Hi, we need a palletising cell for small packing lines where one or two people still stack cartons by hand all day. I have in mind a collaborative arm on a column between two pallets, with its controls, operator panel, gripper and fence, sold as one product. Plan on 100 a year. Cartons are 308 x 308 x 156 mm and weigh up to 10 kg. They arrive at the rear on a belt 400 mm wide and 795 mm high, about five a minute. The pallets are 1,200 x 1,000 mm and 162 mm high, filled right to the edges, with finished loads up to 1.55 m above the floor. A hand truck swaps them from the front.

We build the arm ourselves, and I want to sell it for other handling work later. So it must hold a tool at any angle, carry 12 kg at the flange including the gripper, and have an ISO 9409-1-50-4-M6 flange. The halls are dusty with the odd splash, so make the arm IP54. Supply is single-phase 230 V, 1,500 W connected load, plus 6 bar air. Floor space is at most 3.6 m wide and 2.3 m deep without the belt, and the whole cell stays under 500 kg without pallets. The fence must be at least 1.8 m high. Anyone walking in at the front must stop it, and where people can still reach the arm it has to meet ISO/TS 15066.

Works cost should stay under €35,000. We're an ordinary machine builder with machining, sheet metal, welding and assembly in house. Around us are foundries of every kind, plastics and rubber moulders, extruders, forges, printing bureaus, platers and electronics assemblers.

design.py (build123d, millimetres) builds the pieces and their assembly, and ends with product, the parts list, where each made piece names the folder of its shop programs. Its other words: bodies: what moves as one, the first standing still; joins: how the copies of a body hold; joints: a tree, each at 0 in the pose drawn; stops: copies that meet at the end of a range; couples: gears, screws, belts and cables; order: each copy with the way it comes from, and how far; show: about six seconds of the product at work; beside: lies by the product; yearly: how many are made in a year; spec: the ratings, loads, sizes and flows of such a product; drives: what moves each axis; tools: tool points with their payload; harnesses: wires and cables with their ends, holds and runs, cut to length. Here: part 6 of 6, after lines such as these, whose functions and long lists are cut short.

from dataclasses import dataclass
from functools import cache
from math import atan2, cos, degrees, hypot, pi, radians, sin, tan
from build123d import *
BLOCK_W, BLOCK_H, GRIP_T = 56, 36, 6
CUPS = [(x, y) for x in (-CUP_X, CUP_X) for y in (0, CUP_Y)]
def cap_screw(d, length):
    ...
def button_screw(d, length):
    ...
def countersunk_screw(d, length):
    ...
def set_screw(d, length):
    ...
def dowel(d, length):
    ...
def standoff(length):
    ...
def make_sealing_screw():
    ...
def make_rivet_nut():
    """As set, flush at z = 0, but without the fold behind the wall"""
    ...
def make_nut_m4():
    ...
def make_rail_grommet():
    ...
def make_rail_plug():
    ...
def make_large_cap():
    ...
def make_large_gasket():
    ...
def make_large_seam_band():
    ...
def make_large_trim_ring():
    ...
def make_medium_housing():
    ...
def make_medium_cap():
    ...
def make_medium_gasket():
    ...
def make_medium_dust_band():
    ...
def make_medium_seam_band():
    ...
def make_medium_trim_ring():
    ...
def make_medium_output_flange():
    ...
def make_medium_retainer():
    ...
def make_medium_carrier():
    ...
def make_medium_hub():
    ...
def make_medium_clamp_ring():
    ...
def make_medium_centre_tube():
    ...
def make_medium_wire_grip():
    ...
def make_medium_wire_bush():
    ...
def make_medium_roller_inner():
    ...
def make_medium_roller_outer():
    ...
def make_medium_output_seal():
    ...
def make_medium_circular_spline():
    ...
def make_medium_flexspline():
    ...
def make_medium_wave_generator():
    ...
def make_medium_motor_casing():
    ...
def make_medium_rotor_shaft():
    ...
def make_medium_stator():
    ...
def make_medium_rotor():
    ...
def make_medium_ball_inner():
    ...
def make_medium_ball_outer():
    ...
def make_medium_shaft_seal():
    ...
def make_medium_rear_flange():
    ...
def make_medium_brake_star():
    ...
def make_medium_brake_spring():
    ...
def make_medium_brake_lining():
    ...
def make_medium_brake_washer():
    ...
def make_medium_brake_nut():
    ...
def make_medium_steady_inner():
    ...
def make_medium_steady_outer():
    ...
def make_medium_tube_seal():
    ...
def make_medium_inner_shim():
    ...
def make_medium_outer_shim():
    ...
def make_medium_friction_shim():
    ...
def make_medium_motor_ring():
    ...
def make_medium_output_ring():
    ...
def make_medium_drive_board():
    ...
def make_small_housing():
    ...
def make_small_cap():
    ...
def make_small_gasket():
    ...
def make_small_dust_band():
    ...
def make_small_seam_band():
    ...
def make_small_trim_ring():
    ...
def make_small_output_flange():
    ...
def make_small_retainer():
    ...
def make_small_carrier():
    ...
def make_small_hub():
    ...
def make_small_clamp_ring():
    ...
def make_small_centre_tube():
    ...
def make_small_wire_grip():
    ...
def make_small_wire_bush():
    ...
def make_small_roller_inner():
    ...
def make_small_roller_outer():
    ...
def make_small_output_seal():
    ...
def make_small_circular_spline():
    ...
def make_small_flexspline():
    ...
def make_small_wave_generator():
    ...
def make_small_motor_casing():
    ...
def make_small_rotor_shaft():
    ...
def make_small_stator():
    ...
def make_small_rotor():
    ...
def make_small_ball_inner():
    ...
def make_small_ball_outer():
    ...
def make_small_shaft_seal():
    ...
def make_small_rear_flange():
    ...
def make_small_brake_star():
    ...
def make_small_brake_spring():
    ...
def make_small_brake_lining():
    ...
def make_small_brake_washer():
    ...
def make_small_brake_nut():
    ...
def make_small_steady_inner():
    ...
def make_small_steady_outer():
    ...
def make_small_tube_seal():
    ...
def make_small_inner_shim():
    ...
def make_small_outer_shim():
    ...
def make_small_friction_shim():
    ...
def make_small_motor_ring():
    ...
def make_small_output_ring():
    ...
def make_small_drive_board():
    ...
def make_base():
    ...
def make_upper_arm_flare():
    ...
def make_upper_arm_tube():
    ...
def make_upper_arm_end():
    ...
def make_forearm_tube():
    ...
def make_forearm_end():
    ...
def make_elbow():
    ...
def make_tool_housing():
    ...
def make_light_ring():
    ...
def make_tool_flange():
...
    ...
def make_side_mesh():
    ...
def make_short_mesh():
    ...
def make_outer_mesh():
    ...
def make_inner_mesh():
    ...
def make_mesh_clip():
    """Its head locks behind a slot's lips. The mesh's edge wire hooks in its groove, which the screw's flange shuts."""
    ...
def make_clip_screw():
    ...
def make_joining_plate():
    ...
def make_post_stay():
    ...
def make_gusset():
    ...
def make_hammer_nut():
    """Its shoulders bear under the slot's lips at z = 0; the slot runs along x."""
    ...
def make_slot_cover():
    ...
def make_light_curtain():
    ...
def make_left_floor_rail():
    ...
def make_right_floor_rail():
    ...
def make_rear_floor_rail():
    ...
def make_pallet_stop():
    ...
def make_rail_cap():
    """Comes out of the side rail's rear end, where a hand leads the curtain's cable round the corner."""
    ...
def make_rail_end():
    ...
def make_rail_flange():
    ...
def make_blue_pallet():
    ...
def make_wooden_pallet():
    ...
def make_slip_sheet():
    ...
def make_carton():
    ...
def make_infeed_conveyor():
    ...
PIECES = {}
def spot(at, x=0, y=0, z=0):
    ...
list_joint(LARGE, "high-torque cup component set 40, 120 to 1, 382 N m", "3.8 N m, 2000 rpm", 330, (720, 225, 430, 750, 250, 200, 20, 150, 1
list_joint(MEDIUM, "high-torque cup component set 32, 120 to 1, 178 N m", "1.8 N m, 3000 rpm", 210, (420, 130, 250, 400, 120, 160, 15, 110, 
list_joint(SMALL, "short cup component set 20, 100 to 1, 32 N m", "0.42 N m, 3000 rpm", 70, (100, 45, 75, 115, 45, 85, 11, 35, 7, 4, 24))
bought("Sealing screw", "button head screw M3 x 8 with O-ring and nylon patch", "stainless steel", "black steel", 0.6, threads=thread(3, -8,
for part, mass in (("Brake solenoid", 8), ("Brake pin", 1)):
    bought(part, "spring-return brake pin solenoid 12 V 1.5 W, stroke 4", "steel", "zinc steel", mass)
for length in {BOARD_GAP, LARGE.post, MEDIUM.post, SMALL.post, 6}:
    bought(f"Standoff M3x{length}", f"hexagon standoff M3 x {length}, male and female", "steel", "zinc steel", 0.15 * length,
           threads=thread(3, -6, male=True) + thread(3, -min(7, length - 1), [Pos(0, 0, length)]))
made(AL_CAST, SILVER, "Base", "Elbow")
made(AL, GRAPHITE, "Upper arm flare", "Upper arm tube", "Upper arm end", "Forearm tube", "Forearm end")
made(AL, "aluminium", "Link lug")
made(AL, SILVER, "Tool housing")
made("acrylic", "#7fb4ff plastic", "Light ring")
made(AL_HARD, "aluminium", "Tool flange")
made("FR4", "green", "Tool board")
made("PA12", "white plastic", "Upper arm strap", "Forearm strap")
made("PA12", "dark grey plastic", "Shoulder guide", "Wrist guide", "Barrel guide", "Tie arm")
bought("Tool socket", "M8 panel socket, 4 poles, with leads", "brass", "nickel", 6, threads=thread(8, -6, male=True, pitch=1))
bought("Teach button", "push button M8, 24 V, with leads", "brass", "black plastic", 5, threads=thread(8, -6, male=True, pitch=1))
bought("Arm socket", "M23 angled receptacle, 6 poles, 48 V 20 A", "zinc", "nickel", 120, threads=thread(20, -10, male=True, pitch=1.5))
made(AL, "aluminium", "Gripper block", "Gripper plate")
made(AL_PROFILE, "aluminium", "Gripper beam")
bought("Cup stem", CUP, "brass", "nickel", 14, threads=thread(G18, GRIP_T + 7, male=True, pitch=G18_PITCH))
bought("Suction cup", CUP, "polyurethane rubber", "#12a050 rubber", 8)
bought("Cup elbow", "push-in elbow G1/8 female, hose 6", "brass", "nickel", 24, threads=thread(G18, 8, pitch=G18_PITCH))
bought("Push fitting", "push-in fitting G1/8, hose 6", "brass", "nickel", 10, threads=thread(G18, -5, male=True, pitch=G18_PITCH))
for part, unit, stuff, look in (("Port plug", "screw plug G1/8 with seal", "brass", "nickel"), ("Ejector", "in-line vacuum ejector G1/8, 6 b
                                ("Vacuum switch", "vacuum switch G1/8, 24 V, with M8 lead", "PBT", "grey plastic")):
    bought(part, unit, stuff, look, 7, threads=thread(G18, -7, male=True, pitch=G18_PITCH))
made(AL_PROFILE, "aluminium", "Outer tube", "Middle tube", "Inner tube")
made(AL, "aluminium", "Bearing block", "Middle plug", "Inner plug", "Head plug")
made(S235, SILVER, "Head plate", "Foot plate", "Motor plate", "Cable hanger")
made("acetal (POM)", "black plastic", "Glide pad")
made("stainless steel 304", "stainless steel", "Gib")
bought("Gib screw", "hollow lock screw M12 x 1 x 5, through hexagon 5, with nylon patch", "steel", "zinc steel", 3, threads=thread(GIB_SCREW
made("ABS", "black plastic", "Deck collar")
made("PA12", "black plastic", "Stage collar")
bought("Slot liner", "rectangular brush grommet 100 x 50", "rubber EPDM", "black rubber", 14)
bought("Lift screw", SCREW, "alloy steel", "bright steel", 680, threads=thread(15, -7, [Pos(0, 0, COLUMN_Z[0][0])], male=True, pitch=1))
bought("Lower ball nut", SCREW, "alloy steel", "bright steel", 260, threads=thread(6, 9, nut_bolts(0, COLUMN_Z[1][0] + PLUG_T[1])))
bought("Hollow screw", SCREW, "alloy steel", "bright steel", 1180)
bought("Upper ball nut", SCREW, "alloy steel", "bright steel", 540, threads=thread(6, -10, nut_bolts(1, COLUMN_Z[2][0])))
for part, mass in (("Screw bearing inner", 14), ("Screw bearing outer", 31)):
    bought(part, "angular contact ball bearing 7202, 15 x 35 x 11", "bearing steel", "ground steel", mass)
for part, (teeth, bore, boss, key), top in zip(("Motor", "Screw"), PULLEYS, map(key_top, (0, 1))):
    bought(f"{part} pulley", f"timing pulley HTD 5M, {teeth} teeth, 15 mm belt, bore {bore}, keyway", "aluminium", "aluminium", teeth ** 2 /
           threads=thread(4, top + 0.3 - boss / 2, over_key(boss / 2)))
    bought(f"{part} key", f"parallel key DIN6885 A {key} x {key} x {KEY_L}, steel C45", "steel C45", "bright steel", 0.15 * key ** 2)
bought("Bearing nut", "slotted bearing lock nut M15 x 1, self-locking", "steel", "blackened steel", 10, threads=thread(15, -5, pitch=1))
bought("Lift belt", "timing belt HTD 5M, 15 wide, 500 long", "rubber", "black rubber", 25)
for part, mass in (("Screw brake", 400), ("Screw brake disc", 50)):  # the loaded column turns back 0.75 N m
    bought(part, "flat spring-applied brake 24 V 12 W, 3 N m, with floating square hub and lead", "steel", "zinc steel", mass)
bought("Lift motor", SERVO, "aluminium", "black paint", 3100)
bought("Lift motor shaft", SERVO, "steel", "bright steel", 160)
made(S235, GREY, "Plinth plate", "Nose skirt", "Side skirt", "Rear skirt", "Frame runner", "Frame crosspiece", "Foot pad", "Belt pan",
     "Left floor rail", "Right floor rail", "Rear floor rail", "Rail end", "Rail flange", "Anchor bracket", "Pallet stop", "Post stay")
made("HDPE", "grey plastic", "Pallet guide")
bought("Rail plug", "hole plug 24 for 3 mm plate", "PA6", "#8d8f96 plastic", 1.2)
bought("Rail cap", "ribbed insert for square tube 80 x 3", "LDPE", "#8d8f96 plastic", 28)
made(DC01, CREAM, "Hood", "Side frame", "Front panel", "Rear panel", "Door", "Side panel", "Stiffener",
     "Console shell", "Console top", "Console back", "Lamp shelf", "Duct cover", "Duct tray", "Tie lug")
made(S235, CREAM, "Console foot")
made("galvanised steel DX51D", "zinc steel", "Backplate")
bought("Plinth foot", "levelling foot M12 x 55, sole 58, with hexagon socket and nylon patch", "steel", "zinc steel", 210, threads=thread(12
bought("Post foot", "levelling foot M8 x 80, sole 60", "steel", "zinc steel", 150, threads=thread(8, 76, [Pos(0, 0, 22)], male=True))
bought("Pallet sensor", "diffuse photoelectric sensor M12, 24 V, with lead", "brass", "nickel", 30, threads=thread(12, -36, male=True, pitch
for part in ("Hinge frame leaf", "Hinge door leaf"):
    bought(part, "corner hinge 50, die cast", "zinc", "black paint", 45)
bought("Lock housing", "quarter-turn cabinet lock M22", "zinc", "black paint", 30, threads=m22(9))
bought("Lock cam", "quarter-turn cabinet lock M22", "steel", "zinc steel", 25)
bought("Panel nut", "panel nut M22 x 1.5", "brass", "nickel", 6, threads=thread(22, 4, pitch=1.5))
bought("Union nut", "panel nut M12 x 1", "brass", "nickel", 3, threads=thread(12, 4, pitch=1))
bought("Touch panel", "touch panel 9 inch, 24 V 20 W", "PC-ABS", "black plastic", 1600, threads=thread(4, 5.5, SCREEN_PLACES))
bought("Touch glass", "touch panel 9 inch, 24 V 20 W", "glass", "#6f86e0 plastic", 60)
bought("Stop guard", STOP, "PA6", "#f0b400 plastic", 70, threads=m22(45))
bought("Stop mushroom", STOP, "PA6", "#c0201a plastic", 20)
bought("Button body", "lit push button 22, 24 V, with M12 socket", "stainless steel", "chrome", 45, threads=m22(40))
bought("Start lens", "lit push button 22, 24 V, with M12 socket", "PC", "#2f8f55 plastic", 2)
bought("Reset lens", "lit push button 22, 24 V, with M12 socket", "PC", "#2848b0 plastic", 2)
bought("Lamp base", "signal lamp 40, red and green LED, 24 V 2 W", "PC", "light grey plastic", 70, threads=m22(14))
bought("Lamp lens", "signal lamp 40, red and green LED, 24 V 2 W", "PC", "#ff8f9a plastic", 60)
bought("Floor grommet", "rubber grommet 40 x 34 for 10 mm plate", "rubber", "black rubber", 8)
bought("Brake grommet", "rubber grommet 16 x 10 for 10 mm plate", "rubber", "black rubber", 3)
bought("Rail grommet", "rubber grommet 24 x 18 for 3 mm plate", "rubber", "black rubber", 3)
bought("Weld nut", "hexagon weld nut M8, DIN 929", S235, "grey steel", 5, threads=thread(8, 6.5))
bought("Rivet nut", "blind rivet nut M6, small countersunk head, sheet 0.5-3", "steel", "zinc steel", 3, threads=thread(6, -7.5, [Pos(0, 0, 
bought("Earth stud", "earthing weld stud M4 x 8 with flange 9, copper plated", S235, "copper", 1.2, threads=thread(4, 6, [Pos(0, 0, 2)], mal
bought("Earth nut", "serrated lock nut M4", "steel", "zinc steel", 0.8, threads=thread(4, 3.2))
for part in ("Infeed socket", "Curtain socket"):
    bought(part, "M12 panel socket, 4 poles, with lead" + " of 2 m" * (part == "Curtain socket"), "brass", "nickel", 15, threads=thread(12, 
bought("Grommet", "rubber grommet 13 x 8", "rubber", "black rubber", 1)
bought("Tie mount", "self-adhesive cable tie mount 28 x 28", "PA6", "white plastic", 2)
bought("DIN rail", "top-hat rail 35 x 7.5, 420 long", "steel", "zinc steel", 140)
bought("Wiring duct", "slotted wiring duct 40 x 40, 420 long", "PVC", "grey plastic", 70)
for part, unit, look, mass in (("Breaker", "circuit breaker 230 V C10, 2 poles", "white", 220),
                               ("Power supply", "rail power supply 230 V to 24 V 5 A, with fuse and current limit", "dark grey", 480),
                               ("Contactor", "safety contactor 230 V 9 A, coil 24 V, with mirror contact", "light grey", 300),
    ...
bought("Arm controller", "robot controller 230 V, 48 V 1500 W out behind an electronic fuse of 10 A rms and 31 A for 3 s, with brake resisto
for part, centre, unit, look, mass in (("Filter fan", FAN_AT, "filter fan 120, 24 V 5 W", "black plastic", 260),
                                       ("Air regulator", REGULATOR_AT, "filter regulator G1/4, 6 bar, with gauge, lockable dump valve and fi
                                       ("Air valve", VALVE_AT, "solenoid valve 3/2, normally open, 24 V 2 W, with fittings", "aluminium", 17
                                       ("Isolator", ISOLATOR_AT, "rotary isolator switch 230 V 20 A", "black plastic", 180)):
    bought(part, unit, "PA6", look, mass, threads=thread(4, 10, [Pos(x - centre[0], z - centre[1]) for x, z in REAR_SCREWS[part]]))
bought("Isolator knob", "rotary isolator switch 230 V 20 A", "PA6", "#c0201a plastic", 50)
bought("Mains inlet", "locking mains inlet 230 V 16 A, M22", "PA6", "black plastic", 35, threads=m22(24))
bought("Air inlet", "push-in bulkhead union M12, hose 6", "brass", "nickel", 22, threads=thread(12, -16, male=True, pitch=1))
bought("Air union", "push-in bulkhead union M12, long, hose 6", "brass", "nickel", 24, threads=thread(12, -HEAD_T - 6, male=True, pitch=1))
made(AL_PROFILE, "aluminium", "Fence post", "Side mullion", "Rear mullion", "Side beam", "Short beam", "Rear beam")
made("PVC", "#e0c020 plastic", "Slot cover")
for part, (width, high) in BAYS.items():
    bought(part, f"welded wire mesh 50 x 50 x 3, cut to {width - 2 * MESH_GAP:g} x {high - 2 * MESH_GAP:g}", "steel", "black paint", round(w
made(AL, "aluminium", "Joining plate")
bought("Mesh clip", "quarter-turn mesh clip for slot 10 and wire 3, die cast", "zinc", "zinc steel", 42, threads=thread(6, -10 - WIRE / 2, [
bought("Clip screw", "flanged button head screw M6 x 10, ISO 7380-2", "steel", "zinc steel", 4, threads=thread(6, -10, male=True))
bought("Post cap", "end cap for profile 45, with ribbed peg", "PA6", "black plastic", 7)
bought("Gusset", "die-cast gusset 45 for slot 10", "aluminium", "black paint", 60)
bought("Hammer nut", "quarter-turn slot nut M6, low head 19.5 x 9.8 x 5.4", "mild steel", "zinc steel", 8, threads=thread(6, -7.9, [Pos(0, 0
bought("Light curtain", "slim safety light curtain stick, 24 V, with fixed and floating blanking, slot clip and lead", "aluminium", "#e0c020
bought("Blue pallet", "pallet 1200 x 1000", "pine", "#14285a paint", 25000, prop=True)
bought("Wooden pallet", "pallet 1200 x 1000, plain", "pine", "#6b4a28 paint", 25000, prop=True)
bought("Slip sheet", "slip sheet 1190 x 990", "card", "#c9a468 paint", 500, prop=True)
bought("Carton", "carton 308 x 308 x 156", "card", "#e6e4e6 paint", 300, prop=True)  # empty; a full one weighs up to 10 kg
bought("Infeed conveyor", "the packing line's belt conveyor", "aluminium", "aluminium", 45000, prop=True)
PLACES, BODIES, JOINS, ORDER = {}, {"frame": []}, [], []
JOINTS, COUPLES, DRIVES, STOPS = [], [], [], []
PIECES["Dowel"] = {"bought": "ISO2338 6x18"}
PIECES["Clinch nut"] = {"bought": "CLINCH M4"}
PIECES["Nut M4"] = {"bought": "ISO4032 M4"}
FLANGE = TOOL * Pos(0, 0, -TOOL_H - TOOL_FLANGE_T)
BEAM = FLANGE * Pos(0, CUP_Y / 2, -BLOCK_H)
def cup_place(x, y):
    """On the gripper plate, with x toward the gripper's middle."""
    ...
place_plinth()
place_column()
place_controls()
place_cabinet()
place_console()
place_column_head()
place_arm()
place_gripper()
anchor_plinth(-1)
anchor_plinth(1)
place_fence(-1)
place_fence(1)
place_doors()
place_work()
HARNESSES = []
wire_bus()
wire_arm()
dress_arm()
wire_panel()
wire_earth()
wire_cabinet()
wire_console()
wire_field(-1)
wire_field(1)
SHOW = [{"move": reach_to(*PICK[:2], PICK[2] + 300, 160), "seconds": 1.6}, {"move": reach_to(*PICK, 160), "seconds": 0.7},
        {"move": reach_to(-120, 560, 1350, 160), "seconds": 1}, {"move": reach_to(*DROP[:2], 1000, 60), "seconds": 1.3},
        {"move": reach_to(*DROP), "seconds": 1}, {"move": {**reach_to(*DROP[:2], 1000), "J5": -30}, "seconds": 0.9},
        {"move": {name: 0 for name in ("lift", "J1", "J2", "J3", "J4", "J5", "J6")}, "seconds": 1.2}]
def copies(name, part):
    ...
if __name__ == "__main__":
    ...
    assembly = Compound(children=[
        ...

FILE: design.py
        *copies("Set screw M3x10", set_screw(3, 10)),  # Set screw M3x10
        *copies("Medium housing", make_medium_housing()),  # Medium housing
        *copies("Medium motor casing", make_medium_motor_casing()),  # Medium motor casing
        *copies("Medium stator", make_medium_stator()),  # Medium stator
        *copies("Medium circular spline", make_medium_circular_spline()),  # Medium circular spline
        *copies("Medium carrier", make_medium_carrier()),  # Medium carrier
        *copies("Medium roller outer", make_medium_roller_outer()),  # Medium roller outer
        *copies("Medium retainer", make_medium_retainer()),  # Medium retainer
        *copies("Medium output seal", make_medium_output_seal()),  # Medium output seal
        *copies("Medium rear flange", make_medium_rear_flange()),  # Medium rear flange
        *copies("Medium drive board", make_medium_drive_board()),  # Medium drive board
        *copies("Medium dust band", make_medium_dust_band()),  # Medium dust band
        *copies("Medium outer shim", make_medium_outer_shim()),  # Medium outer shim
        *copies("Medium rotor shaft", make_medium_rotor_shaft()),  # Medium rotor shaft
        *copies("Medium rotor", make_medium_rotor()),  # Medium rotor
        *copies("Medium wave generator", make_medium_wave_generator()),  # Medium wave generator
        *copies("Medium brake spring", make_medium_brake_spring()),  # Medium brake spring
        *copies("Medium brake washer", make_medium_brake_washer()),  # Medium brake washer
        *copies("Medium brake nut", make_medium_brake_nut()),  # Medium brake nut
        *copies("Medium motor ring", make_medium_motor_ring()),  # Medium motor ring
        *copies("Medium steady outer", make_medium_steady_outer()),  # Medium steady outer
        *copies("Medium brake star", make_medium_brake_star()),  # Medium brake star
        *copies("Medium output flange", make_medium_output_flange()),  # Medium output flange
        *copies("Medium roller inner", make_medium_roller_inner()),  # Medium roller inner
        *copies("Medium hub", make_medium_hub()),  # Medium hub
        *copies("Medium flexspline", make_medium_flexspline()),  # Medium flexspline
        *copies("Medium clamp ring", make_medium_clamp_ring()),  # Medium clamp ring
        *copies("Medium centre tube", make_medium_centre_tube()),  # Medium centre tube
        *copies("Medium inner shim", make_medium_inner_shim()),  # Medium inner shim
        *copies("Medium steady inner", make_medium_steady_inner()),  # Medium steady inner
        *copies("Medium output ring", make_medium_output_ring()),  # Medium output ring
        *copies("Medium shaft seal", make_medium_shaft_seal()),  # Medium shaft seal
        *copies("Medium tube seal", make_medium_tube_seal()),  # Medium tube seal
        *copies("Medium brake lining", make_medium_brake_lining()),  # Medium brake lining
        *copies("Medium ball inner", make_medium_ball_inner()),  # Medium ball inner
        *copies("Medium ball outer", make_medium_ball_outer()),  # Medium ball outer
        *copies("Medium friction shim", make_medium_friction_shim()),  # Medium friction shim
        *copies("Dowel 5x10", dowel(5, 10)),  # Dowel 5x10
        *copies("Medium wire bush", make_medium_wire_bush()),  # Medium wire bush
        *copies("Medium wire grip", make_medium_wire_grip()),  # Medium wire grip
        *copies("Standoff M3x15", standoff(15)),  # Standoff M3x15
        *copies("Cap screw M5x70", cap_screw(5, 70)),  # Cap screw M5x70
        *copies("Cap screw M5x35", cap_screw(5, 35)),  # Cap screw M5x35
        *copies("Cap screw M3x35", cap_screw(3, 35)),  # Cap screw M3x35
        *copies("Small housing", make_small_housing()),  # Small housing
        *copies("Small motor casing", make_small_motor_casing()),  # Small motor casing
        *copies("Small stator", make_small_stator()),  # Small stator
        *copies("Small circular spline", make_small_circular_spline()),  # Small circular spline
        *copies("Small carrier", make_small_carrier()),  # Small carrier
        *copies("Small roller outer", make_small_roller_outer()),  # Small roller outer
        *copies("Small retainer", make_small_retainer()),  # Small retainer
        *copies("Small output seal", make_small_output_seal()),  # Small output seal
        *copies("Small rear flange", make_small_rear_flange()),  # Small rear flange
        *copies("Small drive board", make_small_drive_board()),  # Small drive board
        *copies("Small dust band", make_small_dust_band()),  # Small dust band
        *copies("Small outer shim", make_small_outer_shim()),  # Small outer shim
        *copies("Small rotor shaft", make_small_rotor_shaft()),  # Small rotor shaft
        *copies("Small rotor", make_small_rotor()),  # Small rotor
        *copies("Small wave generator", make_small_wave_generator()),  # Small wave generator
        *copies("Small brake spring", make_small_brake_spring()),  # Small brake spring
        *copies("Small brake washer", make_small_brake_washer()),  # Small brake washer
        *copies("Small brake nut", make_small_brake_nut()),  # Small brake nut
        *copies("Small motor ring", make_small_motor_ring()),  # Small motor ring
        *copies("Small steady outer", make_small_steady_outer()),  # Small steady outer
        *copies("Small brake star", make_small_brake_star()),  # Small brake star
        *copies("Small output flange", make_small_output_flange()),  # Small output flange
        *copies("Small roller inner", make_small_roller_inner()),  # Small roller inner
        *copies("Small hub", make_small_hub()),  # Small hub
        *copies("Small flexspline", make_small_flexspline()),  # Small flexspline
        *copies("Small clamp ring", make_small_clamp_ring()),  # Small clamp ring
        *copies("Small centre tube", make_small_centre_tube()),  # Small centre tube
        *copies("Small inner shim", make_small_inner_shim()),  # Small inner shim
        *copies("Small steady inner", make_small_steady_inner()),  # Small steady inner
        *copies("Small output ring", make_small_output_ring()),  # Small output ring
        *copies("Small shaft seal", make_small_shaft_seal()),  # Small shaft seal
        *copies("Small tube seal", make_small_tube_seal()),  # Small tube seal
        *copies("Small brake lining", make_small_brake_lining()),  # Small brake lining
        *copies("Small ball inner", make_small_ball_inner()),  # Small ball inner
        *copies("Small ball outer", make_small_ball_outer()),  # Small ball outer
        *copies("Small friction shim", make_small_friction_shim()),  # Small friction shim
        *copies("Dowel 4x8", dowel(4, 8)),  # Dowel 4x8
        *copies("Small wire bush", make_small_wire_bush()),  # Small wire bush
        *copies("Small wire grip", make_small_wire_grip()),  # Small wire grip
        *copies("Cap screw M3x50", cap_screw(3, 50)),  # Cap screw M3x50
        *copies("Cap screw M3x25", cap_screw(3, 25)),  # Cap screw M3x25
        *copies("Base", make_base()),  # Base
        *copies("Arm socket", make_arm_socket()),  # Arm socket
        *copies("Countersunk screw M4x14", countersunk_screw(4, 14)),  # Countersunk screw M4x14
        *copies("Large trim ring", make_large_trim_ring()),  # Large trim ring
        *copies("Upper arm tube", make_upper_arm_tube()),  # Upper arm tube
        *copies("Link lug", make_link_lug()),  # Link lug
        *copies("Upper arm flare", make_upper_arm_flare()),  # Upper arm flare
        *copies("Upper arm end", make_upper_arm_end()),  # Upper arm end
        *copies("Upper arm strap", make_upper_arm_strap()),  # Upper arm strap
        *copies("Button screw M4x25", button_screw(4, 25)),  # Button screw M4x25
        *copies("Nut M4", make_nut_m4()),  # Nut M4
        *copies("Large seam band", make_large_seam_band()),  # Large seam band
        *copies("Medium seam band", make_medium_seam_band()),  # Medium seam band
        *copies("Countersunk screw M3x10", countersunk_screw(3, 10)),  # Countersunk screw M3x10
        *copies("Elbow", make_elbow()),  # Elbow
        *copies("Medium trim ring", make_medium_trim_ring()),  # Medium trim ring
        *copies("Forearm tube", make_forearm_tube()),  # Forearm tube
        *copies("Forearm end", make_forearm_end()),  # Forearm end
        *copies("Forearm strap", make_forearm_strap()),  # Forearm strap
        *copies("Small seam band", make_small_seam_band()),  # Small seam band
        *copies("Small trim ring", make_small_trim_ring()),  # Small trim ring
        *copies("Tool housing", make_tool_housing()),  # Tool housing
        *copies("Light ring", make_light_ring()),  # Light ring
        *copies("Tool flange", make_tool_flange()),  # Tool flange
        *copies("Cap screw M4x16", cap_screw(4, 16)),  # Cap screw M4x16
        *copies("Standoff M3x6", standoff(6)),  # Standoff M3x6
        *copies("Tool board", make_tool_board()),  # Tool board
        *copies("Button screw M3x6", button_screw(3, 6)),  # Button screw M3x6
        *copies("Tool socket", make_tool_socket()),  # Tool socket
        *copies("Teach button", make_teach_button()),  # Teach button
        *copies("Large cap", make_large_cap()),  # Large cap
        *copies("Large gasket", make_large_gasket()),  # Large gasket
        *copies("Shoulder guide", make_shoulder_guide()),  # Shoulder guide
        *copies("Sealing screw", make_sealing_screw()),  # Sealing screw
        *copies("Medium cap", make_medium_cap()),  # Medium cap
        *copies("Medium gasket", make_medium_gasket()),  # Medium gasket
        *copies("Small cap", make_small_cap()),  # Small cap
        *copies("Small gasket", make_small_gasket()),  # Small gasket
        *copies("Wrist guide", make_wrist_guide()),  # Wrist guide
        *copies("Barrel guide", make_barrel_guide()),  # Barrel guide
        *copies("Gripper beam", make_gripper_beam()),  # Gripper beam
        *copies("Push fitting", make_push_fitting()),  # Push fitting
        *copies("Port plug", make_port_plug()),  # Port plug
        *copies("Vacuum switch", make_vacuum_switch()),  # Vacuum switch
        *copies("Ejector", make_ejector()),  # Ejector
        *copies("Gripper plate", make_gripper_plate()),  # Gripper plate
        *copies("Cup stem", make_cup_stem()),  # Cup stem
        *copies("Suction cup", make_suction_cup()),  # Suction cup
        *copies("Cup elbow", make_cup_elbow()),  # Cup elbow
        *copies("Gripper block", make_gripper_block()),  # Gripper block
        *copies("Cap screw M4x12", cap_screw(4, 12)),  # Cap screw M4x12
        *copies("Cap screw M6x50", cap_screw(6, 50)),  # Cap screw M6x50
        *copies("Anchor bracket", make_anchor_bracket()),  # Anchor bracket
        *copies("Pallet guide", make_pallet_guide()),  # Pallet guide
        *copies("Countersunk screw M6x45", countersunk_screw(6, 45)),  # Countersunk screw M6x45
        *copies("Left floor rail", make_left_floor_rail()),  # Left floor rail
        *copies("Rear floor rail", make_rear_floor_rail()),  # Rear floor rail
        *copies("Rail flange", make_rail_flange()),  # Rail flange
        *copies("Post stay", make_post_stay()),  # Post stay
        *copies("Pallet stop", make_pallet_stop()),  # Pallet stop
        *copies("Rail grommet", make_rail_grommet()),  # Rail grommet
        *copies("Rail end", make_rail_end()),  # Rail end
        *copies("Rivet nut", make_rivet_nut()),  # Rivet nut
        *copies("Fence post", make_fence_post()),  # Fence post
        *copies("Post cap", make_post_cap()),  # Post cap
        *copies("Post foot", make_post_foot()),  # Post foot
        *copies("Side mullion", make_side_mullion()),  # Side mullion
        *copies("Rear mullion", make_rear_mullion()),  # Rear mullion
        *copies("Side beam", make_side_beam()),  # Side beam
        *copies("Short beam", make_short_beam()),  # Short beam
        *copies("Rear beam", make_rear_beam()),  # Rear beam
        *copies("Side mesh", make_side_mesh()),  # Side mesh
        *copies("Hammer nut", make_hammer_nut()),  # Hammer nut
        *copies("Gusset", make_gusset()),  # Gusset
        *copies("Button screw M6x16", button_screw(6, 16)),  # Button screw M6x16
        *copies("Mesh clip", make_mesh_clip()),  # Mesh clip
        *copies("Clip screw", make_clip_screw()),  # Clip screw
        *copies("Short mesh", make_short_mesh()),  # Short mesh
        *copies("Outer mesh", make_outer_mesh()),  # Outer mesh
        *copies("Inner mesh", make_inner_mesh()),  # Inner mesh
        *copies("Cap screw M8x20", cap_screw(8, 20)),  # Cap screw M8x20
        *copies("Joining plate", make_joining_plate()),  # Joining plate
        *copies("Cap screw M6x14", cap_screw(6, 14)),  # Cap screw M6x14
        *copies("Slot cover", make_slot_cover()),  # Slot cover
        *copies("Light curtain", make_light_curtain()),  # Light curtain
        *copies("Rail cap", make_rail_cap()),  # Rail cap
        *copies("Rail plug", make_rail_plug()),  # Rail plug
        *copies("Right floor rail", make_right_floor_rail()),  # Right floor rail
        *copies("Door", make_door()),  # Door
        *copies("Stiffener", make_stiffener()),  # Stiffener
        *copies("Lock housing", make_lock_housing()),  # Lock housing
        *copies("Lock cam", make_lock_cam()),  # Lock cam
        *copies("Hinge frame leaf", make_hinge_frame_leaf()),  # Hinge frame leaf
        *copies("Hinge door leaf", make_hinge_door_leaf()),  # Hinge door leaf
        *copies("Side panel", make_side_panel()),  # Side panel
        *copies("Blue pallet", make_blue_pallet()),  # Blue pallet
        *copies("Slip sheet", make_slip_sheet()),  # Slip sheet
        *copies("Wooden pallet", make_wooden_pallet()),  # Wooden pallet
        *copies("Carton", make_carton()),  # Carton
        *copies("Infeed conveyor", make_infeed_conveyor()),  # Infeed conveyor
    ])

product = {
    "name": "Column-mounted cobot palletiser cell",
    "yearly": 100,
    "pieces": PIECES,
    "bodies": BODIES,
    "joins": JOINS,
    "joints": JOINTS,
    "stops": STOPS,
    "couples": COUPLES,
    "drives": DRIVES,
    "tools": [{"on": "Tool flange-1", "at": spot(FLANGE), "payload_kg": 12}],
    "harnesses": HARNESSES,
    "order": ORDER,
    "show": SHOW,
    "beside": [f"{name}-{k + 1}" for name, places in PLACES.items() if PIECES[name].get("prop") for k in range(len(places))],  # the work and the line's conveyor
    "spec": {"grams": 420000, "volts": 230, "watts": 1500, "mates": [["Tool flange-1", "PCD 50"]],
             "flows": [{"of": "air", "bar": 0.85, "in": spot(cup_place(x, y), 0, 0, -GRIP_T - 11), "out": spot(BEAM * BEAM_TOPS[1], 0, 0, 21), "bore": 3} for x, y in CUPS]},  # a vacuum, not a pressure
}
